Subject: Vacuum pump for our bench machines

We build benchtop machines that hold small work on vacuum chucks and lift it with suction cups. The oil-lubricated pumps we buy now leave mist on our customers' parts, so we want our own twin-head, oil-free piston vacuum pump with a built-in electric motor. We expect to need 20,000 a year.

With the inlet open it should move at least 60 litres of air a minute. With the inlet blocked it should pull down to 90 kPa below atmosphere. It runs two shifts a day in workshops at 0 to 35 °C. The supply is 220 V, 50 Hz, on a 4 A slow fuse, and the pump may draw up to 400 W. Our control vents the line before every start. If the pump stalls, it must not burn out.

It has to fit a bay 270 mm long, 140 mm wide and 185 mm high above the mounts, not counting hoses, silencer and supply lead, and weigh no more than 7.5 kg. The frame has four rubber mounts with M6 studs, on a rectangle of 147 mm along the pump by 83 mm across. The inlet hose comes from the front and the silencer goes on at the rear, both G1/4 to ISO 228. No opening may let in a 12 mm finger.

Wearing parts should last 4,000 hours. A fitter must be able to change them with the pump still on its mounts.

The works cost should stay under 60 euros. We have turning, milling, grinding, sheet-metal work, welding, plastics moulding, coil winding and painting in house. Regular suppliers do sand, gravity and pressure castings, forgings, extrusions, pressings, sintered parts, rubber and cut film.

The designer's answer:

**How much air, and how hard it pulls**

A dry piston pump delivers perhaps 70% of what it sweeps, so 60 L/min needs about 86 L/min swept. A four-pole motor on 50 Hz turns at about 1,400 rpm under load. Two cylinders of 50 mm bore and 16 mm stroke sweep 2 × 31.4 = 62.8 cm³ a turn, or 88 L/min.

A blocked pump may reach 95 kPa below atmosphere. The outside air then pushes each piston up with 0.095 × 1,963 mm² ≈ 190 N. On the 8 mm throw that is 1.5 N m; the shaft is designed for 1.6 N m.

Compression takes most power at about a third of an atmosphere: 0.43 × 101 kPa × 1.47 L/s = 64 W. With friction I estimate 100 W at the shaft. A shaded-pole motor, at about 25% efficiency, would already draw the permitted 400 W. A capacitor-run motor leaves room.

**Heads in parallel, motor in the middle**

Heads in series would pull deeper, but only the first would take in air: 31.4 cm³ × 1,400 = 44 L/min, short of 60. They work in parallel, joined by two tubes, one for inlet and one for outlet.

Both cylinders could stand side by side at one end of the motor. With their 83 mm decks touching, the length would be 65.5 mm from the outer face of the far bearing's housing to the motor's middle, 73.5 mm to the first cylinder, 83 mm to the second and 48.5 mm beyond it. That is 270.5 mm, over the bay's length, and still without a fan at the far end. With the motor between the cylinders, its end turns reach into the crankcases. The cylinders stand 147 mm apart, directly above the feet, and the pump is 244 mm long. The throws are 180 degrees apart, so the main inertia forces of the two ends cancel and leave a rocking couple. Counterweights reduce it.

**A piston that rocks**

A guided piston needs a skirt, a pin and a small-end bearing that only swings, close to the hot crown and without oil. I make piston and rod in one piece instead. It tilts by asin(8/72.5) = 6.3 degrees, and only a soft cup touches the cylinder. The side thrust is 190 × tan 6.3° = 21 N.

The cup is filled PTFE, 0.8 mm thick. Its lip points to the crankcase, so the outside air presses it on the bore. It slides at 0.75 m/s on average, about 10,800 km in 4,000 hours. The bore is therefore a separate sleeve of hard-anodised 6061, which is renewed with the cup.

The rod runs on a sealed 6906 bearing, bore 30 mm. The eccentric inside it keeps 15 − 8 − 5 = 2 mm of wall beside the 10 mm shaft end. A 25 mm bearing would leave none. The rod's pull lies 16.5 mm from the middle of the 6201 main bearing: 190 × 16.5 = 3.1 N m, or 18 MPa in the 12 mm seat of the C45 shaft.

**Dead volume decides the vacuum**

Air left above the piston expands again and holds the inlet valve shut. For 90 kPa below atmosphere, the dead volume may be at most 113/900 × 31.4 = 3.9 cm³ a cylinder, before losses. A valve stop 2.5 mm thick hanging under the plate would add over 4 cm³ by itself. So the inlet reed and its stop lie sunk in the plate's underside.

The piston comes to 0.4 mm from the plate at top centre. As it rocks, the edge of a flat top would rise by nearly the same 0.4 mm, which leaves nothing for tolerances. The retainer's top therefore falls away by 1.5 degrees on both sides of a 20 mm ridge, and the least gap is 0.33 mm.

Reeds of 0.1 mm stainless strip cover 6 mm ports. The inlet reed lifts 1.2 mm and the exhaust reed 1.5 mm. A wall in the head and a bar across the head seal keep the inlet and outlet chambers apart.

**Clamping the cylinder**

The sleeve stands on eight ledges in the tower and enters a 1 mm groove in the valve plate. It is long enough to hold the plate 0.1 mm off the deck. The head screws therefore clamp plate and sleeve metal to metal. An O-ring, squeezed by 23%, seals the joint.

**Motor and cooling**

The stator is 95 mm across, with 60 mm of its length bare to the air, and registers in both crankcases. It has 24 slots; the rotor has 18 skewed bars. The cage is cast in the same A380 as the other castings. That alloy conducts less than half as well as pure aluminium, so each bar gets 34 mm².

Two fans of opposite hand blow air over rods, sleeves and end turns. A self-resetting 130 °C protector is buried in the winding against a stall. The rated line current is 1.7 A, under the 4 A fuse; the starting current isn't shown and has to be measured against the fuse's curve.

**Processes at 20,000 a year**

- **Large castings.** Crankcases, heads and valve plates are die-cast in A380. Sand castings would be cheaper to tool, but they need thicker walls and more machining. Die casting asks for draft and for stock on the sealing faces. To stay under 60 euros, one crankcase casting serves both ends and saves a second set of dies: the right one gets the tie bolts' threads, the left one clearance holes. One finished head serves both ends too, turned half round, which puts the inlet in front and the outlet behind.
- **Smaller metal parts.** Rods, retainers and inlet stops are die-cast. The eccentric is sintered with its counterweight, then reamed, tapped and ground on the journal. Shaft, sleeves and transfer tubes are turned, and the shaft's seats are ground.
- **Sheet and film.** Laminations, reeds and exhaust stops are stamped. Slot liners and wedges are cut on a steel-rule die. The cups are cut flat from tape.
- **Plastics and rubber.** Fans are moulded in PA6-GF30, guards in PA6. The head seal is compression-moulded silicone.
- **Bought.** Bearings, O-rings, screws, capacitor, protector and connectors.

**Order of assembly**

1. Wind the stator, bury the protector, lace and varnish. Cast the cage, shrink the rotor on the shaft and press on the main bearings.
2. Screw cup and retainer to each piston, push the sleeve over them to fold the lip, and lower the unit into its crankcase.
3. Close the crankcases over stator and rotor. Tighten the tie bolts with both decks on a flat plate that is recessed for the sleeves and pins.
4. Slide each eccentric, with its bearing, into the rod's eye. Tighten set screw and clamp through holes in the barrel. Add fans and guards.
5. Lay on the valve plates, complete with reeds and seals. Join the heads by their tubes, lower them together and screw them down with the capacitor's clamp.
6. Fit earth tag, connectors and labels; test.

**Check against the brief**

- **60 L/min, inlet open:** to be tested. 88 L/min is swept; I estimate 81 before leakage.
- **90 kPa below atmosphere:** to be tested. The dead volume is an estimated 1.8 cm³, which gives 1,013 × 1.8/33.2 = 55 mbar before reed and cup losses. A later wish for 95 kPa would have little margin.
- **400 W, on a 4 A fuse:** to be tested. The rating is 350 W; I estimate a draw of about 200 W.
- **Stall, and 0 to 35 °C:** to be tested, with the winding's heat measured in repeated stalls and over two shifts at 35 °C.
- **Bay of 270 × 140 × 185 mm:** met in size, with 244 × 126 × 168 mm including the capacitor. That reaches 76 mm behind the mounts' centre line. If the bay is centred on them, with 70 mm there, the capacitor must move 6 mm forward, and also up or sideways to clear the left head; the buyer has yet to say.
- **7.5 kg:** met, with about 6.4 kg as drawn.
- **Mounts and ports:** met, M6 on 147 × 83 mm and G1/4 front and rear.
- **12 mm finger:** met. Apart from the ports, which hose and silencer fill, the widest openings that lead inside are 9.5 mm, at the key holes and tower windows.
- **4,000 hours:** to be tested.
- **Service on the mounts:** met for cups, sleeves, reeds and seals, which come out from above after eight head screws. Rod bearings leave through the ends with their eccentrics. Not met for the main bearings: their seats open toward the motor, so the pump must come off its mounts. The seats must open outward, unless the buyer rules that these aren't wearing parts.
- **60 euros:** not costed. The shared crankcase casting, the single head, the one-piece rod and the sintered eccentric serve it.

Three trade-offs remain. The motor doesn't restart against a vacuum, so it relies on the vented line. After a stall, though, the protector resets without any venting, and the pump can stall again and again. This stays open: the control must notice the stall and vent, if the buyer agrees, or the protector must latch. The counterweights leave a rocking couple, estimated at 0.6 N m, to the rubber mounts. The valve plate thins to 1.85 mm where the head seal's bar crosses the O-ring groove, and to 1.5 mm over the hole for the pin that lets it seat one way only.

design.py (build123d, millimetres) builds the pieces and their assembly, and ends with product, the parts list, where each made piece names the folder of its shop programs. Part 1 of 2:

FILE: design.py
"""Twin-head oil-free rocking piston vacuum pump: 70 L/min, -95 kPa, 220 V, heads in parallel."""
from functools import cache
from math import acos, asin, cos, degrees, hypot, radians, sin, tan

from build123d import *

# Layout. Sizes of one end count from where its cylinder crosses the shaft, x outward.
SHAFT_Z, CYLINDER_X, DECK = 52, 73.5, 85
BORE, THROW, ROD_LENGTH = 50, 8, 72.5  # 62.8 cm3 a turn, 88 L/min swept at 1400 rpm
DRAFT, CORE_DRAFT, STOCK, BLEND, CORE_PIN_D, M6_CORE_D, LEAD_IN = 1.5, 3, 0.5, 0.8, 3.8, 4.6, 0.5
TAP_DRILL, CLEAR = {3: 2.5, 4: 3.3, 5: 4.2, 6: 5}, {3: 3.2, 4: 4.5, 5: 5.5, 6: 6.6}
PITCH = {3: 0.5, 4: 0.7, 5: 0.8, 6: 1}

# Crankcase
BARREL_R, MOUTH_X, END_X = 48, -43.5, 45.5
MOUTH_R, THROAT_R, WAIST_R, END_R = 44, 43.3, 44.2, 45.5  # inside of the barrel, thicker under the lugs
REGISTER_D, REGISTER_DEPTH = 89, 6
WEB_X, SPOKE_W, SPOKE_L, HUB_R, HUB_L, LIP_D = -8, 5, 8, 20, 14.5, 26  # bearing spider
TOWER_R, TOWER_BORE_R, TOWER_ROOT_R, TOWER_ROOT_Z = 40.5, 38, 36.5, 20
DECK_W, DECK_CORNER, DECK_T, SKIRT_H, SKIRT_ANGLE, SCREW_PITCH = 83, 7, 7, 4, 12, 68
LEDGES, LEDGE_R, LEDGE_W, LEDGE_H, LEDGE_DEPTH = 8, 24.5, 7, 6, 28  # ribs that seat and centre the sleeve
KEY_X, KEY_Y, KEY_D, KEY_L, KEY_DEPTH, KEY_HOLE = 19.5, 37.5, 3, 8, 6, (3.5, 2.5)  # the pin that lets the valve plate seat one way only
TIE_Y, TIE_Z, LUG_X, LUG_T, LUG_R, LUG_BLEND = 45, 32, -40, 7.5, 5, 1.5
TIE_L, TIE_D, TIE_THREAD, TIE_HEAD_D, TIE_HEAD_H = 86, 4.8, 16, 8.5, 3.2
LUG_ROOTS = (42, 18.5), (27, 37.6)
LUG_SPOT_D, LUG_SPOT_X, LUG_SPOT_Y, LUG_SPOT_Z = 28, -32.6, 52.5, 37.5  # flat seats for the bolt heads
FOOT_PITCH, FOOT_SPAN, FOOT_W, FOOT_H, FOOT_HOLE, FOOT_WALL = 83, 100, 20, 10, 6, 3  # tapped M6 for the studs of rubber mounts
GUSSET = (20, 9), (36, 9), (30, 16)  # y, and height over the floor
VENT_W, VENTS = 6, [(-33.5, 0, 38), (-22, 23, 28), (-22, -23, 28), (-4.5, 21.5, 24)]  # x, z, length
WINDOW = [(32, 4.5), (15, 9.5)]  # widths, and depths below the deck's skirt
ACCESS_D, ACCESS_DEPTH, SET_SCREW_X, CLAMP_ACCESS_Z = 9.5, 26, 16, -32.5
RAMP_X, RAMP_W, RAMP_H = 38.5, 5.6, 0.9
BUSH_X, BUSH_L, BUSH_W, TAG_X, TAG_Z, TAG_DEPTH = -15, 13, 8, -12, 80.5, 9  # lead bush and earth screw

# Motor
STATOR_D, STACK_L, NOTCH_W, NOTCH_ANGLE = 95, 70, 2, 28
STATOR_BORE, AIR_GAP, SPIGOT_D = 54, 0.3, REGISTER_D - 0.04
SLOTS, SLOT_CENTRE, SLOT_R, SLOT_START, SLOT_MOUTH = 24, 36, 3.1, 28.2, 2
LINER_T, LINER_L, COIL_IN, COIL_OUT, COIL_L, COIL_CORNER = 0.25, 78, 28, 40.5, 15, 5
LACE_W, LACE_T, STITCH_X = 1, 0.5, 41
WEDGE_CENTRE, WEDGE_END = 30.3, 33
BARS, BAR_R, BAR_CENTRE, BAR_FOOT, SKEW, RING_IN, RING_OUT, RING_L = 18, 2.25, 23.5, 16, 360 / SLOTS, 14, 26.2, 8
BAR_MOUTH, BAR_TOP = 1, 26.65
MAIN_BEARING, ROD_BEARING = (12, 18.4, 32, 10), (30, 35.4, 47, 9)  # 6201 and 6906: bore, inner ring, outside, width
BEARING_X, WAVE_GAP = -21.5, 1.5
ROTOR_BORE, SHAFT_D, END_D, FLAT_Y, FLAT_X, SHAFT_END = 16.5, 16, 10, 4, 10, 40
ROTOR_FIT, BEARING_FIT, JOURNAL_FIT, FAN_GRIP, SLIP_FIT, PRESS_LEAD = 0.04, 0.01, 0.005, 0.1, 0.02, 0.25

# Crank and piston
JOURNAL_X, SHOULDER_D, WEIGHT_X, WEIGHT_END, WEIGHT_R, SET_THREAD_Y, CORE_ROD_D = -5, 34, 6.5, 22, 30.5, 16, 7
EYE_R, ROD_T, BEAM_W, BEAM_RIB, BEAM_WEB = 27.5, 10, 22, 3, 3
CLAMP_Z, CLAMP_W, CLAMP_H, CLAMP_SEAT, CLAMP_SPOT_D, SLIT = -28.5, 16, 10, 7.5, 8, 1.5
CROWN_R, CROWN_T, BOSS_R, BOSS_L, CROWN_HOLE, CROWN_THREAD, SINK_D = 24.1, 3, 6.5, 22, 17.5, 14.5, 13.44
CUP_SEAT, PILOT_DEPTH, RETAINER_TOP = 1, 1.5, 4.2  # seat and top count from the centre that the piston rocks about
CUP_T, CUP_HOLE, LIP_L, LIP_FLARE = 0.8, 34, 2.5, 12
RETAINER_R, RETAINER_LAND, RETAINER_TOP_R, RIDGE_W, ROOF_ANGLE = 24.3, 1, 24.2, 20, 1.5
PEG_D, PEG_Y, PEG_L, PEG_HOLE, BEAD_R, BEAD_W, BEAD_H = 4, 8, 1.5, 2, 21, 1, 0.15
SLEEVE_D, SLEEVE_PLAY, SLEEVE_LEAD, RIM_DEPTH = 58, 0.1, 0.4, 1
SLEEVE_NIP = 0.1  # the sleeve holds the valve plate off the deck, so the head screws clamp it

# Valves and head
PLATE_W, PLATE_T = 82, 5.5
REED_ROOT, REED_Y, REED_L, REED_W, REED_T, REED_CORNER, ROOT_L, VALVE_D = -9, 12, 19, 9, 0.1, 4, 8, 6
KEEPER_T, KEEPER_CORNER, KEEPER_SINK_D, INLET_LIFT, RAMP_BLEND = 2.4, 2, 6.72, 5, 30
RESTRAINT_L, RESTRAINT_T, LIFT_ANGLE, BEND_R = 17, 1, 6, 4
INLET_POCKET, EXHAUST_POCKET, POCKET_W, POCKET_R, POCKET_FLARE, SCREW_BOSS_R, SCREW_BOSS_H = 2.6, 1.3, 9.2, 6, 5, 4, 2.5
SLEEVE_RING, RING_STRETCH, RING_GROOVE_W, RING_GROOVE_DEPTH = (51, 1.5), 0.5, 2.1, 1.15
SEAL_SPAN, SEAL_CORNER, SEAL_W, SEAL_H, SEAL_GROOVE_W, SEAL_GROOVE_DEPTH = 73, 23, 1.6, 2, 2.6, 1.5
FLANGE_W, FLANGE_R, FLANGE_T, EAR_R, HEAD_PARTING = 77, 42, 5.5, 7, 2.5
DOME_R, DOME_TOP_R, DOME_H, PAD_L, PAD_W, PAD_TOP = 40, 29.5, 23, 64, 38, 25
CHAMBER_R, CHAMBER_TOP_R, CHAMBER_H, DIVIDER_W = 34.5, 27.5, 20.5, 3.6
PORT_D, PORT_PITCH, PORT_DRILL, PORT_THREAD = 13.157, 1.337, 11.8, 12.5  # G1/4, ISO 228
PORT_Z, PORT_BOSS_R, PORT_FACE, PORT_DEPTH, PORT_SPOT_D = 13.5, 10.5, 40.5, 16, 22
TUBE_Y, TUBE_Z, TUBE_BOSS_R, HEAD_L, TUBE_D = 19, 12.5, 9.5, 89, 10
TUBE_BORE, SOCKET_L, BLIND_L, PASSAGE_L, PORT_CORE_L = 6, 10, 11, 18, 11
TUBE_PLAY, TUBE_FLOAT, TUBE_LEAD, TUBE_LAND, TUBE_RING, SOCKET_MOUTH = 0.1, 0.5, 0.4, 3, (7.5, 1.5), 11

# Fan, guard, capacitor, labels
FAN_R, FAN_HUB_R, BLADES, BLADE_W, BLADE_T, BLADE_PITCH, BLADE_Z, CLIP_L = 41.5, 7.5, 6, 20, 1.6, 24, 11, 5
NOSE_R, NOSE_L, NOSE_SLIT, BORE_DRAFT = 6.5, 8, 1.5, 0.5
GUARD_R, GUARD_T, TAB_W, TAB_L, TAB_T, GUARD_PLAY, LATCH_PLAY = 49.5, 3, 24, 14, 1.7, 0.2, 0.3
GRILLE_T, GRILLE_BAR, GRILLE_GAP, GRILLE_RADII, GUARD_SPIGOT = 2.5, 2.4, 4.5, (12, 18.5, 25, 31.5, 38), 3.5
CAP_X, CAP_Y, CAP_Z, CAP_D, STRAP_X = -4.5, 60, 147, 30, -17.5
CAP_L = 48  # leaves room for a silencer of 40 on the outlet
BAND_W, BAND_T = 12, 1
LABEL_T, LABEL_CORNER = 0.25, 2
LABELS = {"Heat label": (37, 40, STATOR_D / 2), "Rating label": (42, 35, STATOR_D / 2), "Oil label": (32, 29, BARREL_R)}

# Wiring. Angles count upward from the rear, about the shaft or the capacitor's axis.
LINE_AMPS, COIL_AMPS = 1.7, 0.95
STRAP_W, STRAP_T, STRAP_HEAD, TAILS_D, TAILS_ANGLE = 2.5, 1, 4.5, 3, 208  # cable ties, and the capacitor's leads under one
PROTECTOR, PROTECTOR_DEPTH, PROTECTOR_ANGLE, PROTECTOR_LEAD_Y = (16, 3.5, 7), 7.5, 90, -0.8
BED_W, BED_DEPTH, BED_START, BED_END = 3.8, 3.6, 8, 125  # the leads' bed in the right end turns
MAIN_SPLICE, AUX_SPLICE, LACED = 70, 55, (52.5, 37.5, 22.5)  # staggered splices, and the loops of lacing that hold their leads
MAINS_BORE, CAP_BORE, BORE_PITCH, BUSH_GROOVE = 3.4, 2.8, 4.5, 4.9  # the bush squeezes sleeved pairs of 3.9 and 3.2
TAG_T, TAG_L, CRIMP_BORE, CRIMP_D, CRIMP_L, LOCK_T, PAN_M4 = 0.8, 14.5, 1.7, 3.4, 7, 0.5, (4, 8, 8, 3.1)
POLE_PITCH, POLE_W, POLE_L, MAINS_POLES, CAP_POLES = 4.2, 3.8, 9.5, (3, 1), (1, 2)  # Mini-Fit
HOUSING_WALL, HOUSING_L, SHROUD_WALL, SHROUD_L, PLUG_L = 0.6, 24, 1.6, 12, 10
CATCH_W, CATCH_L, CATCH_H, LATCH_T, HOOK_H = 3.4, 3.5, 1.2, 1, 0.9
CORD_D, CORD_TIE_X, MAINS_X, MAINS_Y = 4, 8, -120, 90  # the mains lead and its connector

TILT = degrees(asin(THROW / ROD_LENGTH))
CUP_BACK = CUP_SEAT + CUP_T
SLEEVE_L = LEDGE_DEPTH + SLEEVE_NIP + RIM_DEPTH
PLATE_Z = DECK + SLEEVE_NIP
COIL_END, COIL_MID = LINER_L / 2 + COIL_L, (COIL_IN + COIL_OUT) / 2
TAILS_R, SHROUD_T, CRIMP_Z = (CAP_D + TAILS_D) / 2, POLE_PITCH + 2 * SHROUD_WALL, (CRIMP_D + TAG_T) / 2
PISTON_Z = ROD_LENGTH + CUP_SEAT
SEAT_X = BEARING_X + MAIN_BEARING[3]
TUBE_L = 2 * (CYLINDER_X - HEAD_L / 2 + SOCKET_L - TUBE_FLOAT)
TIES = [(y, z) for y in (-TIE_Y, TIE_Y) for z in (-TIE_Z, TIE_Z)]
LUG_SPOTS = [(y, z) for y in (-LUG_SPOT_Y, LUG_SPOT_Y) for z in (-LUG_SPOT_Z, LUG_SPOT_Z)]
CORNERS = [(x * SCREW_PITCH / 2, y * SCREW_PITCH / 2) for x, y in ((-1, -1), (1, -1), (1, 1), (-1, 1))]
DECK_CORES = CORNERS + [(i * x, j * y) for i in (-1, 1) for j in (-1, 1) for x, y in ((36, 26), (26, 36))]
SHAFT_STEPS = [(ROTOR_BORE + ROTOR_FIT, STACK_L / 2), (SHAFT_D, CYLINDER_X + BEARING_X),
               (MAIN_BEARING[0] + BEARING_FIT, CYLINDER_X + JOURNAL_X), (END_D - SLIP_FIT, CYLINDER_X + SHAFT_END)]
PROTECTOR_SEAT = Rot(0, 0, PROTECTOR_ANGLE) * Pos(0, COIL_MID, COIL_END - PROTECTOR_DEPTH)
ON_BASE = (Align.CENTER, Align.CENTER, Align.MIN)
CUT = Mode.SUBTRACT


def revolved(points, mode=Mode.ADD, axis=Axis.Z):
    """Revolves an outline of (radius, place on the axis) about z or x."""
    with BuildSketch(Plane.XZ) as outline:
        Polygon(*(points if axis == Axis.Z else [p[::-1] for p in points]), align=None)
    return revolve(outline.sketch, axis, mode=mode)


def ring(inner, outer, low, high, mode=Mode.ADD):
    return revolved([(inner, low), (outer, low), (outer, high), (inner, high)], mode)


def drill(at, along, d, depth, draft=0):
    """A hole from a point; with draft it is cored or countersunk."""
    with Locations(Plane(at, z_dir=along)):
        if draft:
            Cone(d / 2, d / 2 - depth * tan(radians(draft)), depth, align=ON_BASE, mode=CUT)
        else:
            Cylinder(d / 2, depth, align=ON_BASE, mode=CUT)


@cache
def barrel_room():
    with BuildPart() as room:
        revolved([(0, MOUTH_X - STOCK), (MOUTH_R, MOUTH_X - STOCK), (THROAT_R, WEB_X), (WAIST_R, WEB_X), (END_R, END_X), (0, END_X)],
                 axis=Axis.X)
    return room.part


@cache
def tower_room():
    with BuildPart() as room:
        revolved([(0, TOWER_ROOT_Z), (TOWER_ROOT_R, TOWER_ROOT_Z), (TOWER_BORE_R, DECK + STOCK), (0, DECK + STOCK)])
    return room.part


def deck():
    """The square flange on the tower; sides and underside fall away from the parting at y = 0."""
    half, lean = DECK_W / 2, 0.6
    with BuildPart() as flange:
        with BuildSketch(Plane.XY.offset(DECK - DECK_T)) as plan:
            Polygon((half, -half), (half + lean, 0), (half, half), (-half, half), (-half - lean, 0), (-half, -half), align=None)
            fillet([v for v in plan.vertices() if abs(v.Y) > 1], DECK_CORNER)
        extrude(amount=DECK_T + STOCK)
        extrude(plan.sketch, -SKIRT_H - 1, taper=SKIRT_ANGLE)
        for side in (-1, 1):
            split(bisect_by=Plane((0, 0, DECK - DECK_T - SKIRT_H - lean), z_dir=(0, side * lean, half)))
    return flange.part


def foot_top(side):
    return Plane((0, side * FOOT_PITCH / 2, FOOT_H - SHAFT_Z), z_dir=(0, side * tan(radians(1)), 1))


def feet():
    """One bar under the barrel, hollow from below, with two gussets at each end."""
    half, tip = FOOT_W / 2, FOOT_SPAN / 2
    with BuildPart() as bar:
        with BuildSketch(Plane.XY.offset(-SHAFT_Z)) as plan:
            Polygon((half + 0.8, 0), (half, tip), (-half, tip), (-half - 0.8, 0), align=None)
            fillet(plan.vertices().group_by(Axis.Y)[-1], half - 0.5)
        extrude(amount=FOOT_H + 2)
        split(bisect_by=foot_top(1), keep=Keep.BOTTOM)
        fillet(bar.faces().sort_by(Axis.Z)[-1].edges().sort_by(Axis.Y)[1:], BLEND)
        with BuildSketch(Plane.XY.offset(-SHAFT_Z)):
            RectangleRounded(FOOT_W - 2 * FOOT_WALL, FOOT_PITCH - FOOT_HOLE - 2 * FOOT_WALL, 2)
        extrude(amount=FOOT_H - FOOT_WALL, taper=CORE_DRAFT, mode=CUT)
        drill((0, FOOT_PITCH / 2, -SHAFT_Z), (0, 0, 1), M6_CORE_D, FOOT_H + 1, CORE_DRAFT)
        with BuildSketch(*[Plane.YZ.offset(side * (half - FOOT_WALL / 2 - 0.7)) for side in (-1, 1)]):
            Polygon(*[(y, z - SHAFT_Z) for y, z in GUSSET], align=None)
        extrude(amount=FOOT_WALL / 2, both=True)
        mirror(about=Plane.XZ)
    return bar.part


def lug():
    """A tie bolt lug; it thickens toward the parting."""
    with BuildPart() as ear:
        with BuildSketch(Plane.YZ.offset(LUG_X - 1)) as outline:
            Polygon(LUG_ROOTS[0], (TIE_Y + LUG_R, TIE_Z - 2), (TIE_Y + LUG_R, TIE_Z + LUG_R), LUG_ROOTS[1], align=None)
            fillet(outline.vertices().group_by(Axis.X)[-1], LUG_R)
        extrude(amount=LUG_T + 2)
        for x, way in ((LUG_X, 1), (LUG_X + LUG_T, -1)):
            split(bisect_by=Plane((x, TIE_Y + LUG_R, 0), z_dir=(way, -tan(radians(DRAFT)), 0)))
        fillet(ear.edges().filter_by(GeomType.ELLIPSE).sort_by(Axis.X)[0], 0.6)
    return ear.part


@cache
def crankcase_casting():
    """Barrel, tower, deck, feet and bearing spider as they leave the die."""
    with BuildPart() as case:
        revolved([(0, MOUTH_X - STOCK), (BARREL_R, MOUTH_X - STOCK), (BARREL_R, END_X), (0, END_X)], axis=Axis.X)
        ring(0, TOWER_R, TOWER_ROOT_Z, DECK - DECK_T)
        fillet(case.edges().filter_by(GeomType.BSPLINE), BLEND)
        with Locations(Rot(), Rot(180, 0, 0)):
            add([lug(), lug().mirror(Plane.XY)])
        fillet([e for e in case.edges(Select.LAST) if abs(hypot(e.center().Y, e.center().Z) - BARREL_R) < 0.01], LUG_BLEND)
        add(deck())
        add(feet())
        for side in (-1, 1):  # ramps for the guard's tabs
            with BuildSketch():
                Polygon(*[(x, side * y) for x, y in ((RAMP_X, BARREL_R - 1), (RAMP_X, BARREL_R + RAMP_H), (RAMP_X + 2, BARREL_R + RAMP_H),
                                                     (END_X - 0.5, BARREL_R + 0.1), (END_X - 0.5, BARREL_R - 1))], align=None)
            extrude(amount=RAMP_W / 2, both=True)
        add(tower_room(), mode=CUT)
        with BuildSketch(Plane.XY.offset(TOWER_ROOT_Z)):  # sleeve ledges
            with PolarLocations(LEDGE_R, LEDGES, 180 / LEDGES):
                Rectangle(TOWER_R - LEDGE_R - 1, LEDGE_W, align=(Align.MIN, Align.CENTER))
        extrude(amount=DECK - LEDGE_DEPTH + LEDGE_H - TOWER_ROOT_Z, taper=DRAFT)
        with BuildSketch(Plane.XZ.offset(BARREL_R)):
            for x, z, length in VENTS:
                with Locations((x, z)):
                    SlotOverall(length, VENT_W, rotation=90)
        vents = extrude(amount=-25, taper=DRAFT, mode=CUT)
        with BuildSketch(Plane.XZ.offset(TOWER_R + 1)) as tee:
            with Locations((0, DECK - DECK_T - SKIRT_H - 0.2)):
                for width, depth in WINDOW:
                    Rectangle(width, depth, align=(Align.CENTER, Align.MAX))
            fillet(tee.vertices().sort_by(Axis.Y)[:6], 2.4)
        window = extrude(amount=-10, taper=CORE_DRAFT, mode=CUT)
        mirror([vents, window], Plane.XZ, mode=CUT)
        add(barrel_room(), mode=CUT)
        with BuildSketch(Plane.YZ.offset(WEB_X)):  # five spokes; the sixth place lies under the tower
            with PolarLocations(HUB_R - 2, 5, 150, 300):
                Rectangle(WAIST_R - HUB_R + 4, SPOKE_W, align=(Align.MIN, Align.CENTER))
        extrude(amount=-SPOKE_L, taper=CORE_DRAFT)
        seat, hub = MAIN_BEARING[2] / 2, WEB_X - HUB_L
        revolved([(LIP_D / 2, WEB_X), (HUB_R, WEB_X), (HUB_R - 0.7, hub), (seat - 0.3, hub), (seat - 0.8, SEAT_X - STOCK),
                  (LIP_D / 2 + 0.3, SEAT_X - STOCK)], axis=Axis.X)
        for x, y in DECK_CORES:
            drill((x, y, DECK + STOCK), (0, 0, -1), CORE_PIN_D, DECK_T + 2, CORE_DRAFT)
    return case.part


def make_crankcase(right):
    """The right one takes the tie bolts' threads and the leads; the left one their heads and the wave washer."""
    with BuildPart() as case:
        add(crankcase_casting())
        split(bisect_by=Plane.YZ.offset(MOUTH_X))
        split(bisect_by=Plane.XY.offset(DECK), keep=Keep.BOTTOM)
        drill((MOUTH_X, 0, 0), (1, 0, 0), REGISTER_D, REGISTER_DEPTH)
        drill((SEAT_X + (0 if right else WAVE_GAP), 0, 0), (-1, 0, 0), MAIN_BEARING[2], HUB_L)  # 6201 seat, H7
        for x, d in ((MOUTH_X, REGISTER_D), (WEB_X - HUB_L, MAIN_BEARING[2])):
            drill((x, 0, 0), (1, 0, 0), d + 2 * LEAD_IN, 2 * LEAD_IN, 45)
        drill((0, 0, DECK), (0, 0, -1), SLEEVE_D, LEDGE_DEPTH)
        drill((KEY_X, KEY_Y, DECK) if right else (-KEY_X, -KEY_Y, DECK), (0, 0, -1), KEY_D, KEY_DEPTH)
        for side in (-1, 1):
            drill((0, side * FOOT_PITCH / 2, -SHAFT_Z), (0, 0, 1), FOOT_HOLE, FOOT_H + 1)
        for x, y in CORNERS:
            drill((x, y, DECK), (0, 0, -1), 5, DECK_T + SKIRT_H + 1)
        for y, z in TIES:
            drill((LUG_X - 1, y, z), (1, 0, 0), 5 if right else CLEAR[5], LUG_T + 2)
        for x, z in ((SET_SCREW_X, 0), (0, CLAMP_ACCESS_Z)):  # keys reach the set screw and the rod's clamp
            drill((x, BARREL_R, z), (0, -1, 0), ACCESS_D, ACCESS_DEPTH)
        if right:
            drill((TAG_X, DECK_W / 2, TAG_Z), (0, -1, 0), 4, TAG_DEPTH)
            with BuildSketch(Plane.XZ.offset(-BARREL_R)), Locations((BUSH_X, 0)):
                SlotOverall(BUSH_L, BUSH_W)
            extrude(amount=BUSH_GROOVE + 1, mode=CUT)
        else:
            for y, z in LUG_SPOTS:
                drill((LUG_SPOT_X, y, z), (1, 0, 0), LUG_SPOT_D, 1)
    return case.part


def arch(plane, radius, centre, foot, length):
    """A round-topped boss with leaning sides and ends, both ways from a plane."""
    with BuildPart() as boss:
        with BuildSketch(plane):
            with BuildLine():
                wide = radius / cos(radians(DRAFT)) + (centre - foot) * tan(radians(DRAFT))
                top = CenterArc((0, centre), radius, DRAFT, 180 - 2 * DRAFT)
                Polyline(top @ 1, (-wide, foot), (wide, foot), top @ 0)
            make_face()
        extrude(amount=length / 2 + 1, both=True)
        for way in (plane.z_dir, -plane.z_dir):
            split(bisect_by=Plane(way * length / 2 + (0, 0, centre), z_dir=way + (0, 0, tan(radians(1)))), keep=Keep.BOTTOM)
        fillet(boss.edges().filter_by(GeomType.ELLIPSE), BLEND)
    return boss.part


def head_plan(z, inset):
    with BuildSketch(Plane.XY.offset(z)) as plan:
        Rectangle(FLANGE_W - 2 * inset, FLANGE_W - 2 * inset)
        Circle(FLANGE_R - inset)
        with Locations(*CORNERS):
            Circle(EAR_R - inset)
        fillet([v for v in plan.vertices() if abs(max(abs(v.X), abs(v.Y)) - FLANGE_W / 2 + inset) < 0.01], 4 + inset)
    return plan.sketch


def head_chambers():
    with BuildPart() as chambers:
        revolved([(0, -STOCK), (CHAMBER_R, -STOCK), (CHAMBER_R - 0.5, 9), (CHAMBER_TOP_R, CHAMBER_H), (0, CHAMBER_H)])
        with BuildSketch(Plane.XY.offset(-STOCK)):  # hollows the blind port boss
            with Locations((0, CHAMBER_R - 5.2)):
                RectangleRounded(13, 10, 3)
        extrude(amount=CHAMBER_H, taper=DRAFT)
        with Locations(Pos(0, -PORT_FACE) * Rot(0, 180, 0)):  # carries the open port's thread on inward
            add(arch(Plane.XZ, PORT_BOSS_R - 1, -PORT_Z, -CHAMBER_H, 2 * (PORT_THREAD + 1)), mode=CUT)
        with Locations((0, -TUBE_Y), (0, TUBE_Y)):
            add(arch(Plane.YZ, TUBE_BOSS_R - 3.5, TUBE_Z, -STOCK, HEAD_L - 2 * SOCKET_L - 9))
        with BuildSketch(Plane.YZ):
            half = DIVIDER_W / 2
            Polygon((-half, -STOCK), (half, -STOCK), (half + 0.8, CHAMBER_H), (-half - 0.8, CHAMBER_H), align=None)
        extrude(amount=FLANGE_R, both=True, mode=CUT)
    return chambers.part


def head_casting():
    """Two chambers under a dome, each with a port boss and a tube boss."""
    with BuildPart() as head:
        for z in (-STOCK, FLANGE_T):  # the flange leans in both ways from the parting
            loft([head_plan(HEAD_PARTING, 0), head_plan(z, 0.15)], ruled=True)
        revolved([(0, FLANGE_T), (DOME_R, FLANGE_T), (DOME_TOP_R, DOME_H), (0, DOME_H)])
        fillet(head.edges().group_by(Axis.Z)[-1], 3)
        add(arch(Plane.XZ, PORT_BOSS_R, PORT_Z, FLANGE_T, 2 * PORT_FACE))
        fillet(head.edges(Select.NEW).filter_by_position(Axis.Z, FLANGE_T + 1, PAD_TOP), BLEND)
        with Locations((0, -TUBE_Y), (0, TUBE_Y)):
            add(arch(Plane.YZ, TUBE_BOSS_R, TUBE_Z, HEAD_PARTING, HEAD_L))
        fillet(head.edges(Select.NEW).filter_by_position(Axis.Z, FLANGE_T + 1, PAD_TOP), BLEND)
        with BuildSketch(Plane.XY.offset(TUBE_Z)):
            RectangleRounded(PAD_L, PAD_W, 2)
        extrude(amount=PAD_TOP - TUBE_Z, taper=CORE_DRAFT)
        fillet(head.edges().group_by(Axis.Z)[-1], 0.6)
        add(head_chambers(), mode=CUT)
        for y in (-TUBE_Y, TUBE_Y):
            drill((-HEAD_L / 2 - 1, y, TUBE_Z), (1, 0, 0), TUBE_D - 0.6, SOCKET_L + 0.5, CORE_DRAFT)
            drill((HEAD_L / 2 + 1, y, TUBE_Z), (-1, 0, 0), TUBE_D + 1, BLIND_L + 1, CORE_DRAFT)
        drill((0, -PORT_FACE - 1, PORT_Z), (0, 1, 0), PORT_DRILL - 0.6, PORT_CORE_L + 1, CORE_DRAFT)
    return head.part


def make_head():
    with BuildPart() as head:
        add(head_casting())
        split(bisect_by=Plane.XY)
        split(bisect_by=Plane.YZ.offset(STOCK - HEAD_L / 2))
        for x, y in CORNERS:
            drill((x, y, 0), (0, 0, 1), CLEAR[5], FLANGE_T)
        drill((0, STOCK - PORT_FACE, PORT_Z), (0, -1, 0), PORT_SPOT_D, 5)  # spot face for the G1/4 sealing washer
        drill((0, -PORT_FACE, PORT_Z), (0, 1, 0), PORT_D, PORT_DEPTH)
        for y in (-TUBE_Y, TUBE_Y):
            drill((-HEAD_L / 2 - 1, y, TUBE_Z), (1, 0, 0), TUBE_D, SOCKET_L + 1)
            drill((STOCK - HEAD_L / 2, y, TUBE_Z), (1, 0, 0), SOCKET_MOUTH, 2, 30)  # leads the O-ring in
            drill((-HEAD_L / 2, y, TUBE_Z), (1, 0, 0), TUBE_BORE, PASSAGE_L)
    return head.part


def seal_outline(width):
    """A loop with a bar across it, between inlet and outlet."""
    with BuildSketch() as loop:
        RectangleRounded(SEAL_SPAN + width, SEAL_SPAN + width, SEAL_CORNER + width / 2)
        RectangleRounded(SEAL_SPAN - width, SEAL_SPAN - width, SEAL_CORNER - width / 2, mode=CUT)
        Rectangle(SEAL_SPAN, width)
    return loop.sketch


def reed_pocket(inset=0.0):
    """Its sides hold the reed's root in line with the port; it widens to let the air round the tip."""
    half = POCKET_W / 2 - inset
    with BuildSketch() as pocket:
        with BuildLine():
            tip = CenterArc((REED_L, 0), POCKET_R - inset, -90 - POCKET_FLARE, 180 + 2 * POCKET_FLARE)
            tail = CenterArc((-ROOT_L / 2, 0), half, 90, 180)
            Polyline(tip @ 1, (ROOT_L / 2, half), tail @ 0)
            Polyline(tail @ 1, (ROOT_L / 2, -half), tip @ 0)
        make_face()
    return pocket.sketch


def valve_plate_casting(stock=0.0):
    """The sleeve's rim enters the groove below, and the inlet valve lies sunk, so that the piston faces a flat roof."""
    with BuildPart() as plate:
        with BuildSketch(Plane.XY.offset(-stock)):
            RectangleRounded(PLATE_W, PLATE_W, DECK_CORNER)
        extrude(amount=PLATE_T + 2 * stock, taper=2)
        with BuildSketch(Plane((REED_ROOT, -REED_Y, PLATE_T))):  # carries the keeper screw's thread on
            Circle(SCREW_BOSS_R)
        extrude(amount=SCREW_BOSS_H, taper=CORE_DRAFT)
        with BuildSketch(Plane.XY.offset(PLATE_T - SEAL_GROOVE_DEPTH)):
            add(seal_outline(SEAL_GROOVE_W))
        extrude(amount=PLATE_T, mode=CUT)
        with BuildSketch(Plane((REED_ROOT, -REED_Y, INLET_POCKET - stock))):
            add(reed_pocket(stock))
        extrude(amount=-PLATE_T, mode=CUT)
        ring((BORE - SLEEVE_PLAY) / 2 + stock, SLEEVE_D / 2 - stock, -1, RIM_DEPTH - stock, CUT)
        inner = (SLEEVE_RING[0] + RING_STRETCH) / 2
        ring(inner, inner + RING_GROOVE_W, -1, RIM_DEPTH + RING_GROOVE_DEPTH, CUT)
    return plate.part


def make_valve_plate():
    with BuildPart() as plate:
        add(valve_plate_casting())
        with BuildSketch(Plane((REED_ROOT, REED_Y, PLATE_T))):
            add(reed_pocket())
        extrude(amount=-EXHAUST_POCKET, mode=CUT)
        with Locations(*CORNERS):
            Hole(CLEAR[5] / 2)
        for x, d in ((REED_ROOT, 3), (REED_ROOT + REED_L, VALVE_D)):
            with Locations((x, -REED_Y), (x, REED_Y)):
                Hole(d / 2)
        drill((KEY_X, KEY_Y, 0), (0, 0, 1), *KEY_HOLE)
    return plate.part


def make_head_seal():
    with BuildPart() as seal:
        extrude(seal_outline(SEAL_W), SEAL_H)
    return seal.part


def make_reed():
    tail = ROOT_L / 2 + REED_CORNER
    with BuildPart() as reed:
        with BuildSketch():
            with Locations((-tail, 0)):
                RectangleRounded(tail + REED_L + REED_W / 2, REED_W, REED_CORNER, align=(Align.MIN, Align.CENTER))
            Circle(CLEAR[3] / 2, mode=CUT)
        extrude(amount=REED_T)
    return reed.part


def make_keeper():
    """Clamps the inlet reed's root and fills its pocket; the ramp stops the reed at 1.2 of lift, short of the piston."""
    with BuildPart() as keeper:
        with BuildSketch() as plan:
            with Locations((-ROOT_L / 2, 0)):
                Rectangle(ROOT_L / 2 + REED_L, REED_W, align=(Align.MIN, Align.CENTER))
                Circle(REED_W / 2)
            fillet(plan.vertices().group_by(Axis.X)[-1], KEEPER_CORNER)
        extrude(amount=KEEPER_T)
        with BuildSketch(Plane.XZ):
            with BuildLine():
                blend = JernArc((ROOT_L / 2, 0), (1, 0), RAMP_BLEND, INLET_LIFT)
                ramp = PolarLine(blend @ 1, REED_L, INLET_LIFT)
                Polyline(ramp @ 1, (REED_L, -1), blend @ 0)
            make_face()
        extrude(amount=REED_W, both=True, mode=CUT)
        with Locations((0, 0, KEEPER_T)):
            CounterSinkHole(CLEAR[3] / 2, KEEPER_SINK_D / 2, counter_sink_angle=90)  # ISO 10642 M3
    return keeper.part


def make_restraint():
    """Clamps the exhaust reed's root and stops its lift."""
    with BuildPart() as restraint:
        with BuildSketch(Plane.XZ):
            with BuildLine():
                root = Line((-ROOT_L / 2, 0), (ROOT_L / 2, 0))
                bend = JernArc(root @ 1, root % 1, BEND_R + RESTRAINT_T, LIFT_ANGLE)
                PolarLine(bend @ 1, RESTRAINT_L, LIFT_ANGLE)
                offset(amount=RESTRAINT_T, side=Side.LEFT)
            make_face()
        extrude(amount=REED_W / 2, both=True)
        Hole(CLEAR[3] / 2)
    return restraint.part


def make_sleeve():
    inner, outer = BORE / 2, (SLEEVE_D - SLEEVE_PLAY) / 2
    with BuildPart() as sleeve:
        ring(inner, outer, 0, SLEEVE_L)
        chamfer(sleeve.edges().filter_by(GeomType.CIRCLE), SLEEVE_LEAD)
    return sleeve.part


@cache
def rod_casting():
    """Eye, ribbed beam and piston in one."""
    with BuildPart() as rod:
        lean = ROD_T / 2 * tan(radians(CORE_DRAFT))
        with BuildSketch(Plane.YZ):
            with Locations((0, EYE_R - 5)):
                Rectangle(BEAM_W, PISTON_Z - EYE_R + 4, align=(Align.CENTER, Align.MIN))
            with Locations((0, CLAMP_Z)):
                RectangleRounded(CLAMP_W, CLAMP_H, 1)
        extrude(amount=ROD_T / 2, both=True, taper=CORE_DRAFT)
        with BuildSketch(Plane.YZ.offset(ROD_T / 2)):
            with Locations((0, EYE_R)):
                RectangleRounded(BEAM_W - 2 * BEAM_RIB, PISTON_Z - EYE_R - 6, 1.5, align=(Align.CENTER, Align.MIN))
        mirror(extrude(amount=(BEAM_WEB - ROD_T) / 2, taper=5, mode=CUT), Plane.YZ, mode=CUT)
        revolved([(0, -ROD_T / 2), (EYE_R - lean, -ROD_T / 2), (EYE_R, 0), (EYE_R - lean, ROD_T / 2), (0, ROD_T / 2)], axis=Axis.X)
        core = ROD_BEARING[2] / 2 - STOCK
        revolved([(0, -ROD_T / 2), (core, -ROD_T / 2), (core - lean, 0), (core, ROD_T / 2), (0, ROD_T / 2)], CUT, Axis.X)
        revolved([(0, PISTON_Z + STOCK), (CROWN_R + STOCK, PISTON_Z + STOCK), (CROWN_R + STOCK, PISTON_Z - CROWN_T),
                  (BOSS_R, PISTON_Z - CROWN_T - 3), (BOSS_R - 1.5, PISTON_Z - BOSS_L + 2), (0, PISTON_Z - BOSS_L)])
        drill((0, 0, PISTON_Z + STOCK), (0, 0, -1), CUP_HOLE - 2 * STOCK, PILOT_DEPTH, 8)
        drill((0, 0, PISTON_Z + STOCK), (0, 0, -1), M6_CORE_D, CROWN_HOLE - 1, CORE_DRAFT)
        drill((0, CLAMP_W / 2, CLAMP_Z), (0, -1, 0), CORE_PIN_D, CLAMP_W - 5, CORE_DRAFT)
    return rod.part


def make_piston_rod():
    with BuildPart() as rod:
        add(rod_casting())
        split(bisect_by=Plane.XY.offset(PISTON_Z), keep=Keep.BOTTOM)
        drill((-ROD_T / 2, 0, 0), (1, 0, 0), ROD_BEARING[2], ROD_T)  # 6906 seat, H7
        drill((ROD_T / 2, 0, 0), (-1, 0, 0), ROD_BEARING[2] + 2 * LEAD_IN, 2 * LEAD_IN, 45)
        ring(CROWN_R, CROWN_R + 1, PISTON_Z - 2 * CROWN_T, PISTON_Z, CUT)  # the rim backs the cup's lip and takes the side thrust
        fillet(rod.edges().group_by(Axis.Z)[-1].sort_by(SortBy.RADIUS)[-1], CUP_SEAT)
        drill((0, 0, PISTON_Z), (0, 0, -1), CUP_HOLE, PILOT_DEPTH)
        drill((0, 0, PISTON_Z), (0, 0, -1), 6, CROWN_THREAD)
        drill((0, 0, PISTON_Z), (0, 0, -1), TAP_DRILL[6], CROWN_HOLE)
        for y in (-PEG_Y, PEG_Y):
            drill((0, y, PISTON_Z - PILOT_DEPTH), (0, 0, -1), PEG_D, PEG_HOLE)  # blind, so that no air passes the cup by
        drill((0, CLAMP_SEAT, CLAMP_Z), (0, 1, 0), CLAMP_SPOT_D, CLAMP_W)
        drill((0, 0, CLAMP_Z), (0, 1, 0), CLEAR[4], CLAMP_W)
        drill((0, 0, CLAMP_Z), (0, -1, 0), 4, CLAMP_W)
        with Locations((0, 0, CLAMP_Z)):
            Box(ROD_T, SLIT, CLAMP_H + 2, mode=CUT)
    return rod.part


def make_cup():
    """A flat ring that the sleeve folds down over the piston's rim; its spring-back and the outside air press the lip on the bore."""
    with BuildPart() as cup:
        with BuildSketch(Plane.XZ):
            with BuildLine():
                back = Line((CUP_HOLE / 2, CUP_BACK), (BORE / 2 - CUP_BACK, CUP_BACK))
                heel = JernArc(back @ 1, back % 1, CUP_BACK, LIP_FLARE - 90)
                PolarLine(heel @ 1, LIP_L, LIP_FLARE - 90)
                offset(amount=CUP_T, side=Side.RIGHT)
            make_face()
        revolve(axis=Axis.Z)
    return cup.part


def retainer_casting():
    """Its boss centres the cup and stops in the piston, its bead seals on the cup. It is right either way round on its pegs."""
    boss, floor = CUP_HOLE / 2 - 0.1, CUP_SEAT - PILOT_DEPTH
    with BuildPart() as retainer:
        revolved([(0, floor), (boss - 0.1, floor), (boss, CUP_BACK), (BEAD_R - BEAD_H, CUP_BACK), (BEAD_R, CUP_BACK - BEAD_H),
                  (BEAD_R + BEAD_W, CUP_BACK - BEAD_H), (BEAD_R + BEAD_W + BEAD_H, CUP_BACK), (RETAINER_R, CUP_BACK),
                  (RETAINER_R, CUP_BACK + RETAINER_LAND), (RETAINER_TOP_R, RETAINER_TOP), (0, RETAINER_TOP)])
        for side in (-1, 1):  # the top comes to 0.4 from the valve plate, and falls away where rocking lifts it
            split(bisect_by=Plane((0, side * RIDGE_W / 2, RETAINER_TOP)).rotated((-side * ROOF_ANGLE, 0, 0)), keep=Keep.BOTTOM)
        with BuildSketch(Plane.XY.offset(floor)):
            with Locations((0, -PEG_Y), (0, PEG_Y)):
                Circle(PEG_D / 2 - 0.15)
        extrude(amount=-PEG_L, taper=CORE_DRAFT)
        drill((0, 0, RETAINER_TOP), (0, 0, -1), 6, RETAINER_TOP - floor, 4)
    return retainer.part


def make_retainer():
    with BuildPart() as retainer:
        add(retainer_casting())
        with Locations((0, 0, RETAINER_TOP)):
            CounterSinkHole(CLEAR[6] / 2, SINK_D / 2, counter_sink_angle=90)  # ISO 10642 M6
    return retainer.part


def eccentric_compact(stock=0.0):
    """Journal, shoulder and counterweight, on three levels."""
    with BuildPart() as eccentric:
        with BuildSketch(Plane.XY.offset(WEIGHT_X)) as weight:
            Circle(WEIGHT_R)
            split(bisect_by=Plane.XZ, keep=Keep.BOTTOM)
            with Locations((0, -THROW)):
                Circle(SHOULDER_D / 2)
            fillet([v for v in weight.vertices() if abs(v.Y) < 0.01], 3)
        extrude(amount=WEIGHT_END - WEIGHT_X)
        for d, start in ((SHOULDER_D, ROD_BEARING[3] / 2), (ROD_BEARING[0] + JOURNAL_FIT + 2 * stock, JOURNAL_X)):
            with Locations((0, -THROW, start)):
                Cylinder(d / 2, WEIGHT_X - start, align=ON_BASE)
        Hole(CORE_ROD_D / 2)
    return eccentric.part


def make_eccentric():
    with BuildPart() as eccentric:
        add(eccentric_compact())
        chamfer(eccentric.edges().group_by(Axis.Z)[0].sort_by(SortBy.RADIUS)[-1], PRESS_LEAD)
        Hole(END_D / 2)
        drill((0, 0, SET_SCREW_X), (0, 1, 0), 6, WEIGHT_R)
        drill((0, SET_THREAD_Y, SET_SCREW_X), (0, 1, 0), CLEAR[6], WEIGHT_R)
    return eccentric.part


def make_shaft():
    """The flats face opposite ways, so the throws stand 180 degrees apart."""
    with BuildPart() as shaft:
        for d, half in SHAFT_STEPS:
            Cylinder(d / 2, 2 * half)
        chamfer([e for e in shaft.edges().filter_by(GeomType.CIRCLE)
                 if any(abs(e.radius - d / 2) + abs(abs(e.arc_center.Z) - half) < 0.01 for d, half in SHAFT_STEPS if d != SHAFT_D)], PRESS_LEAD)
        with Locations(Rot(), Rot(180, 0, 0)):
            with Locations((0, FLAT_Y, CYLINDER_X + FLAT_X)):
                Box(END_D, END_D, SHAFT_END, align=(Align.CENTER, Align.MIN, Align.MIN), mode=CUT)
    return shaft.part


def slot_outline(inset=0.0, start=SLOT_START):
    """A stator slot between teeth of even width."""
    r, a = SLOT_R - inset, radians(180 / SLOTS)
    neck = r / cos(a) - (SLOT_CENTRE - start) * tan(a)
    with BuildSketch() as slot:
        with BuildLine():
            end = CenterArc((SLOT_CENTRE, 0), r, -90 - degrees(a), 180 + 2 * degrees(a))
            Polyline(end @ 1, (start, neck), (start, -neck), end @ 0)
        make_face()
    return slot.sketch


def make_stator(stock=0.0):
    with BuildPart() as stator:
        Cylinder(STATOR_D / 2, 2 * (CYLINDER_X + MOUTH_X))
        with PolarLocations(STATOR_D / 2 + NOTCH_W / 4, 4, NOTCH_ANGLE):
            Cylinder(NOTCH_W / 2, STACK_L, mode=CUT)
        Cylinder(SPIGOT_D / 2 + stock, STACK_L)
        with BuildSketch():
            Circle(STATOR_BORE / 2 - stock)
            with PolarLocations(0, SLOTS):
                add(slot_outline())
            with PolarLocations(STATOR_BORE / 2, SLOTS):
                Rectangle(4, SLOT_MOUTH)
        extrude(amount=STACK_L, both=True, mode=CUT)
    return stator.part


def make_slot_liner():
    with BuildPart() as liner:
        with BuildSketch():
            add(slot_outline())
            add(slot_outline(LINER_T), mode=CUT)
        extrude(amount=LINER_L / 2, both=True)
    return liner.part


def pear(count, outer, inner, r):
    """One of count slots between teeth of even width, round about its outer and its inner centre."""
    a = 180 / count
    with BuildSketch() as slot:
        with BuildLine():
            end = CenterArc((outer, 0), r, -90 - a, 180 + 2 * a)
            nose = CenterArc((inner, 0), r - (outer - inner) * sin(radians(a)), 90 + a, 180 - 2 * a)
            Line(end @ 1, nose @ 0)
            Line(nose @ 1, end @ 0)
        make_face()
    return slot.sketch


def coil_outline():
    """What liner and wedge leave of a slot."""
    with BuildSketch() as room:
        add(slot_outline(LINER_T, WEDGE_END))
        add(pear(SLOTS, SLOT_CENTRE, WEDGE_CENTRE, SLOT_R - 2 * LINER_T))
    return room.sketch


def make_slot_wedge():
    """Shuts the slot's mouth; its legs lap the liner."""
    with BuildPart() as wedge:
        with BuildSketch():
            add(pear(SLOTS, SLOT_CENTRE, WEDGE_CENTRE, SLOT_R - LINER_T))
            add(coil_outline(), mode=CUT)
        extrude(amount=LINER_L / 2, both=True)
    return wedge.part


def make_winding():
    """The room that the main and auxiliary coils fill, four poles each; protector, splices and leads are bedded between their end turns."""
    with BuildPart() as winding:  # without phase paper and the splices' sleeves
        with BuildSketch(Plane.XZ):
            with Locations(*[((COIL_IN + COIL_OUT) / 2, side * (LINER_L + COIL_L) / 2) for side in (-1, 1)]):
                ends = Rectangle(COIL_OUT - COIL_IN, COIL_L)
            fillet([v for v in ends.vertices() if abs(v.Y) > LINER_L / 2 + 1], COIL_CORNER)
        revolve(axis=Axis.Z)
        with BuildSketch():
            with PolarLocations(0, SLOTS):
                add(coil_outline())
        extrude(amount=LINER_L / 2, both=True)
        with Locations(PROTECTOR_SEAT):
            Box(*PROTECTOR[:2], COIL_L, align=ON_BASE, mode=CUT)
        with BuildSketch(Plane.YZ.rotated((0, 0, BED_START))), Locations((COIL_MID, COIL_END)):
            Rectangle(BED_W, 2 * BED_DEPTH)
        revolve(axis=Axis.Z, revolution_arc=BED_END - BED_START, mode=CUT)
    return winding.part


def rotor_bars(top):
    """Skewed by one stator slot; each slot has a mouth, so that no iron bridges its bar."""
    with BuildPart() as bars:
        with BuildSketch(Plane.XY.offset(-STACK_L / 2)) as bar:
            add(pear(BARS, BAR_CENTRE, BAR_FOOT, BAR_R))
            with Locations((BAR_CENTRE, 0)):
                Rectangle(top - BAR_CENTRE, BAR_MOUTH, align=(Align.MIN, Align.CENTER))
        with PolarLocations(0, BARS, -SKEW / 2):
            add(Solid.extrude_linear_with_rotation(bar.sketch.face(), (0, 0, 0), (0, 0, STACK_L), SKEW))
    return bars.part


def make_rotor(stock=0.0):
    with BuildPart() as rotor:
        Cylinder(STATOR_BORE / 2 - AIR_GAP + stock, STACK_L)
        Hole(ROTOR_BORE / 2 - stock)
        add(rotor_bars(STATOR_BORE / 2), mode=CUT)
    return rotor.part


def make_cage():
    low, high = STACK_L / 2, STACK_L / 2 + RING_L
    with BuildPart() as cage:
        mirror(revolved([(RING_IN, low), (RING_OUT, low), (RING_OUT - 0.5, high), (RING_IN + 0.5, high)]), Plane.XY)
        add(rotor_bars(BAR_TOP))
    return cage.part


def make_tube():
    end, r = TUBE_L / 2, TUBE_D / 2
    with BuildPart() as tube:
        ring(TUBE_BORE / 2, r, 0, end)
        ring(r - TUBE_PLAY / 2, r, end - SOCKET_L, end, CUT)
        chamfer(tube.edges().group_by(Axis.Z)[-1].sort_by(SortBy.RADIUS)[-1], TUBE_LEAD)
        ring(r - RING_GROOVE_DEPTH, r, end - TUBE_LAND - RING_GROOVE_W, end - TUBE_LAND, CUT)
        mirror(about=Plane.XY)
    return tube.part


def blade_outline():
    with BuildSketch() as blade:
        half = BLADE_W / 2
        Polygon((6, -2.9), (22, -half), (FAN_R, -half), (FAN_R, half), (22, half), (6, 2.9), align=None)
        fillet(blade.vertices().sort_by(Axis.X)[2:], 5)
    return blade.sketch


def blade_plane(hand):
    return Plane.XY.offset(BLADE_Z).rotated((hand * BLADE_PITCH, 0, 0))


def make_fan(hand):
    """Both fans blow toward the motor, so they are of opposite hand. The D bore is tight only in its fingers, and the clip keeps them so."""
    length = SHAFT_END - WEIGHT_END
    with BuildPart() as blade:
        extrude(blade_outline(), length)
        split(bisect_by=blade_plane(hand).offset(-BLADE_T / 2))
        split(bisect_by=blade_plane(hand).offset(BLADE_T / 2), keep=Keep.BOTTOM)
    with BuildPart() as fan:
        revolved([(0, 0), (NOSE_R - 0.1, 0), (NOSE_R, NOSE_L - 1), (FAN_HUB_R - 0.05, NOSE_L), (FAN_HUB_R, BLADE_Z - 1), (FAN_HUB_R, BLADE_Z + 1),
                  (FAN_HUB_R - 0.1, length), (0, length)])
        with BuildSketch(), PolarLocations(0, 2, 45, 180):  # four fingers for the clip to squeeze
            Rectangle(3 * FAN_HUB_R, NOSE_SLIT)
        extrude(amount=NOSE_L, taper=DRAFT, mode=CUT)
        with PolarLocations(0, BLADES):
            add(blade.part)
        with BuildSketch():
            Circle((END_D - FAN_GRIP) / 2)
            split(bisect_by=Plane.XZ.offset(FAN_GRIP / 2 - FLAT_Y))
        extrude(amount=length, taper=-BORE_DRAFT, mode=CUT)
    return fan.part


def tab_windows():
    """Open toward the guard's face, so that they need no slides."""
    with BuildPart() as windows:
        with BuildSketch(Plane.XY.offset(GUARD_T)):
            with PolarLocations(BARREL_R - GUARD_PLAY, 2, 90):
                Rectangle(4, RAMP_W + 1, align=(Align.MIN, Align.CENTER))
        extrude(amount=RAMP_X - END_X - GUARD_T - LATCH_PLAY, taper=DRAFT)
    return windows.part

def make_fan_guard():
    """z = 0 lies on the barrel's end; two tabs snap over its ramps."""
    inner, spigot = BARREL_R + GUARD_PLAY, END_R - GUARD_PLAY
    with BuildPart() as tabs:
        with BuildSketch(Plane.XZ):
            with Locations((0, GUARD_T)):
                Ellipse(TAB_W / 2, TAB_L)
        extrude(amount=GUARD_R + TAB_T, both=True)
        revolved([(inner, GUARD_T), (inner, 0), (inner + 0.15, -TAB_L), (inner + TAB_T - 0.15, -TAB_L), (inner + TAB_T, 0),
                  (inner + TAB_T - 0.1, GUARD_T)], Mode.INTERSECT)
    with BuildPart() as guard:
        back = GUARD_T - GRILLE_T
        revolved([(0, back), (spigot - 2, back), (spigot - 1.8, -GUARD_SPIGOT), (spigot - 0.2, -GUARD_SPIGOT), (spigot, 0),
                  (GUARD_R, 0), (GUARD_R - 0.1, GUARD_T), (0, GUARD_T)])
        fillet(guard.edges().filter_by(GeomType.CIRCLE).sort_by(Axis.Z)[-1], 1)
        with BuildSketch(Plane.XY.offset(back)):
            for r in reversed(GRILLE_RADII):
                Circle(r + GRILLE_GAP)
                Circle(r, mode=CUT)
            with PolarLocations(0, 4, 0, 180):
                Rectangle(2 * GUARD_R, GRILLE_BAR, mode=CUT)
        extrude(amount=GRILLE_T, mode=CUT)
        hub = GRILLE_RADII[0]
        with BuildSketch(Plane.XY.offset(back)):  # deep spokes keep a pushed grille off the fan
            with PolarLocations(hub - 1, 8):
                Rectangle(spigot - hub, GRILLE_BAR, align=(Align.MIN, Align.CENTER))
        extrude(amount=-back - GUARD_SPIGOT, taper=DRAFT)
        revolved([(hub - GRILLE_T - 0.2, back), (hub, back), (hub - 0.1, -GUARD_SPIGOT), (hub - GRILLE_T, -GUARD_SPIGOT)])
        add(tabs.part)
        add(tab_windows(), mode=CUT)
    return guard.part


def make_label(width, height, radius):
    """A blank film, curved about x and facing -y."""
    with BuildPart() as label:
        angle = degrees(height / radius)
        with BuildSketch(Plane.XY.rotated((-angle / 2, 0, 0))):
            with Locations((0, -radius - LABEL_T / 2)):
                Rectangle(width, LABEL_T)
        revolve(axis=Axis.X, revolution_arc=angle)
        fillet(label.edges().sort_by(SortBy.LENGTH)[:4], LABEL_CORNER)
    return label.part


def make_pan_screw(d, length, head_d, head_h):
    with BuildPart() as screw:
        Cylinder(head_d / 2, head_h, align=ON_BASE)
        fillet(screw.edges().sort_by(Axis.Z)[-1], head_h / 2)
        ring(0, d / 2, -length, 0)
        with Locations((0, 0, head_h)), PolarLocations(0, 2, 0, 180):
            Box(d, d / 4, head_h, mode=CUT)
    return screw.part


def make_tie_bolt():
    with BuildPart() as bolt:
        add(make_pan_screw(TIE_D, TIE_L, TIE_HEAD_D, TIE_HEAD_H))
        ring(0, 2.5, -TIE_L, TIE_THREAD - TIE_L)  # rolled M5
    return bolt.part


# Bought parts
def make_socket_screw(d, length, head, key):
    """head: its outline, from the shank up to the top face."""
    top = head[-1][1]
    with BuildPart() as screw:
        revolved([(0, -length), (0.4 * d, -length), (d / 2, 0.1 * d - length), *head, (0, top)])
        with BuildSketch(Plane.XY.offset(top)):
            RegularPolygon(key / 2, 6, major_radius=False)
        extrude(amount=-0.6 * key, mode=CUT)
    return screw.part


def make_ring(bore, outside, width):
    with BuildPart() as part:
        ring(bore / 2, outside / 2, 0, width)
    return part.part


def make_slit_ring(bore, outside, width):
    """Spring pin and fan clip."""
    with BuildPart() as part:
        ring(bore / 2, outside / 2, 0, width)
        Box(outside, bore / 6, 2 * width, align=(Align.MIN, Align.CENTER, Align.CENTER), mode=CUT)
    return part.part


def make_bearing(bore, race, outside, width):
    """The inner ring, and the outer ring with its seals and balls."""
    with BuildPart() as inner:
        ring(bore / 2, race / 2, 0, width)
        ring(race / 2 - 0.6, race / 2, width / 2 - 1, width / 2 + 1, CUT)
    with BuildPart() as outer:
        ring(race / 2 + 0.05, outside / 2, 0.3, width - 0.3)
        ring((outside - race + bore) / 2, outside / 2, 0, width)
        ring(race / 2 - 0.55, outside / 2, width / 2 - 0.98, width / 2 + 0.98)
    return inner.part, outer.part


def make_o_ring(bore, cord):
    with BuildPart() as o_ring:
        Torus((bore + cord) / 2, cord / 2)
    return o_ring.part


def make_capacitor():
    """The origin is the middle of the end that the leads leave."""
    with BuildPart() as capacitor:
        with BuildSketch(Plane.YZ):
            Circle(CAP_D / 2)
        extrude(amount=-CAP_L)
        fillet(capacitor.edges().filter_by(GeomType.CIRCLE), 0.8)
    return capacitor.part


def make_capacitor_clamp():
    """A band round the can; a head screw, at the origin, draws its two tails shut."""
    y, z = CAP_Y - SCREW_PITCH / 2, CAP_Z - SHAFT_Z - PLATE_Z - PLATE_T - FLANGE_T
    with BuildPart() as clamp:
        with BuildSketch():
            with Locations((0, -5)):
                RectangleRounded(BAND_W, y, 4, align=(Align.CENTER, Align.MIN))
            Circle(CLEAR[5] / 2, mode=CUT)
        extrude(amount=2 * BAND_T)
        for radius, mode in ((CAP_D / 2 + BAND_T, Mode.ADD), (CAP_D / 2, CUT)):
            with Locations((0, y, z)):
                Cylinder(radius, BAND_W, rotation=(0, 90, 0), mode=mode)
    return clamp.part


def strap(held, head):
    """A cable tie drawn tight round an outline, across x."""
    with BuildPart() as tie:
        with BuildSketch(Plane.YZ):
            offset(held, STRAP_T)
            with Locations(head):
                Rectangle(STRAP_HEAD, STRAP_HEAD)
            add(held, mode=CUT)
        extrude(amount=STRAP_W / 2, both=True)
        with Locations((0, *head)):
            Box(STRAP_HEAD, STRAP_HEAD, STRAP_HEAD)
    return tie.part


def make_cable_tie():
    """Straps the two leads to the capacitor's front."""
    wrap = degrees(acos((CAP_D - TAILS_D) / 2 / TAILS_R))
    with BuildSketch() as held:
        with BuildLine():
            can = CenterArc((0, 0), CAP_D / 2, TAILS_ANGLE + wrap, 360 - 2 * wrap)
            tails = CenterArc(Vector(TAILS_R, 0).rotate(Axis.Z, TAILS_ANGLE), TAILS_D / 2, TAILS_ANGLE - wrap, 2 * wrap)
            Line(can @ 1, tails @ 0)
            Line(tails @ 1, can @ 0)
        make_face()
    return strap(held.sketch, (-3, -(CAP_D + STRAP_T + STRAP_HEAD) / 2))


def make_connector_tie():
    """Straps the capacitor's connector on top of the tie bolt at the origin."""
    r, half = TIE_D / 2, POLE_PITCH + SHROUD_WALL
    with BuildSketch() as held:
        with BuildLine():
            bend = CenterArc((0, 0), r, 225, 90)
            Polyline(bend @ 1, (half, r), (half, r + SHROUD_T), (-half, r + SHROUD_T), (-half, r), bend @ 0)
        make_face()
    return strap(held.sketch, (half + (STRAP_T + STRAP_HEAD) / 2, r + SHROUD_T / 2))


def make_lacing():
    """Binds the end turns, the protector and the leads' splices: a loop at each tooth, on a chain stitch."""
    with BuildPart() as loop:
        with BuildSketch(Plane.XZ) as turns:
            with Locations((COIL_MID, COIL_END - COIL_L / 2)):
                Rectangle(COIL_OUT - COIL_IN, COIL_L)
            held = fillet(turns.vertices().group_by(Axis.Y)[-1], COIL_CORNER)
            offset(amount=LACE_T)
            add(held, mode=CUT)
        extrude(amount=LACE_W / 2, both=True)
    with BuildPart() as lacing:
        ring(COIL_OUT + LACE_T / 2, COIL_OUT + 1.5 * LACE_T, STITCH_X, STITCH_X + LACE_W)
        with PolarLocations(0, SLOTS, 180 / SLOTS):
            add(loop.part)
    return lacing.part
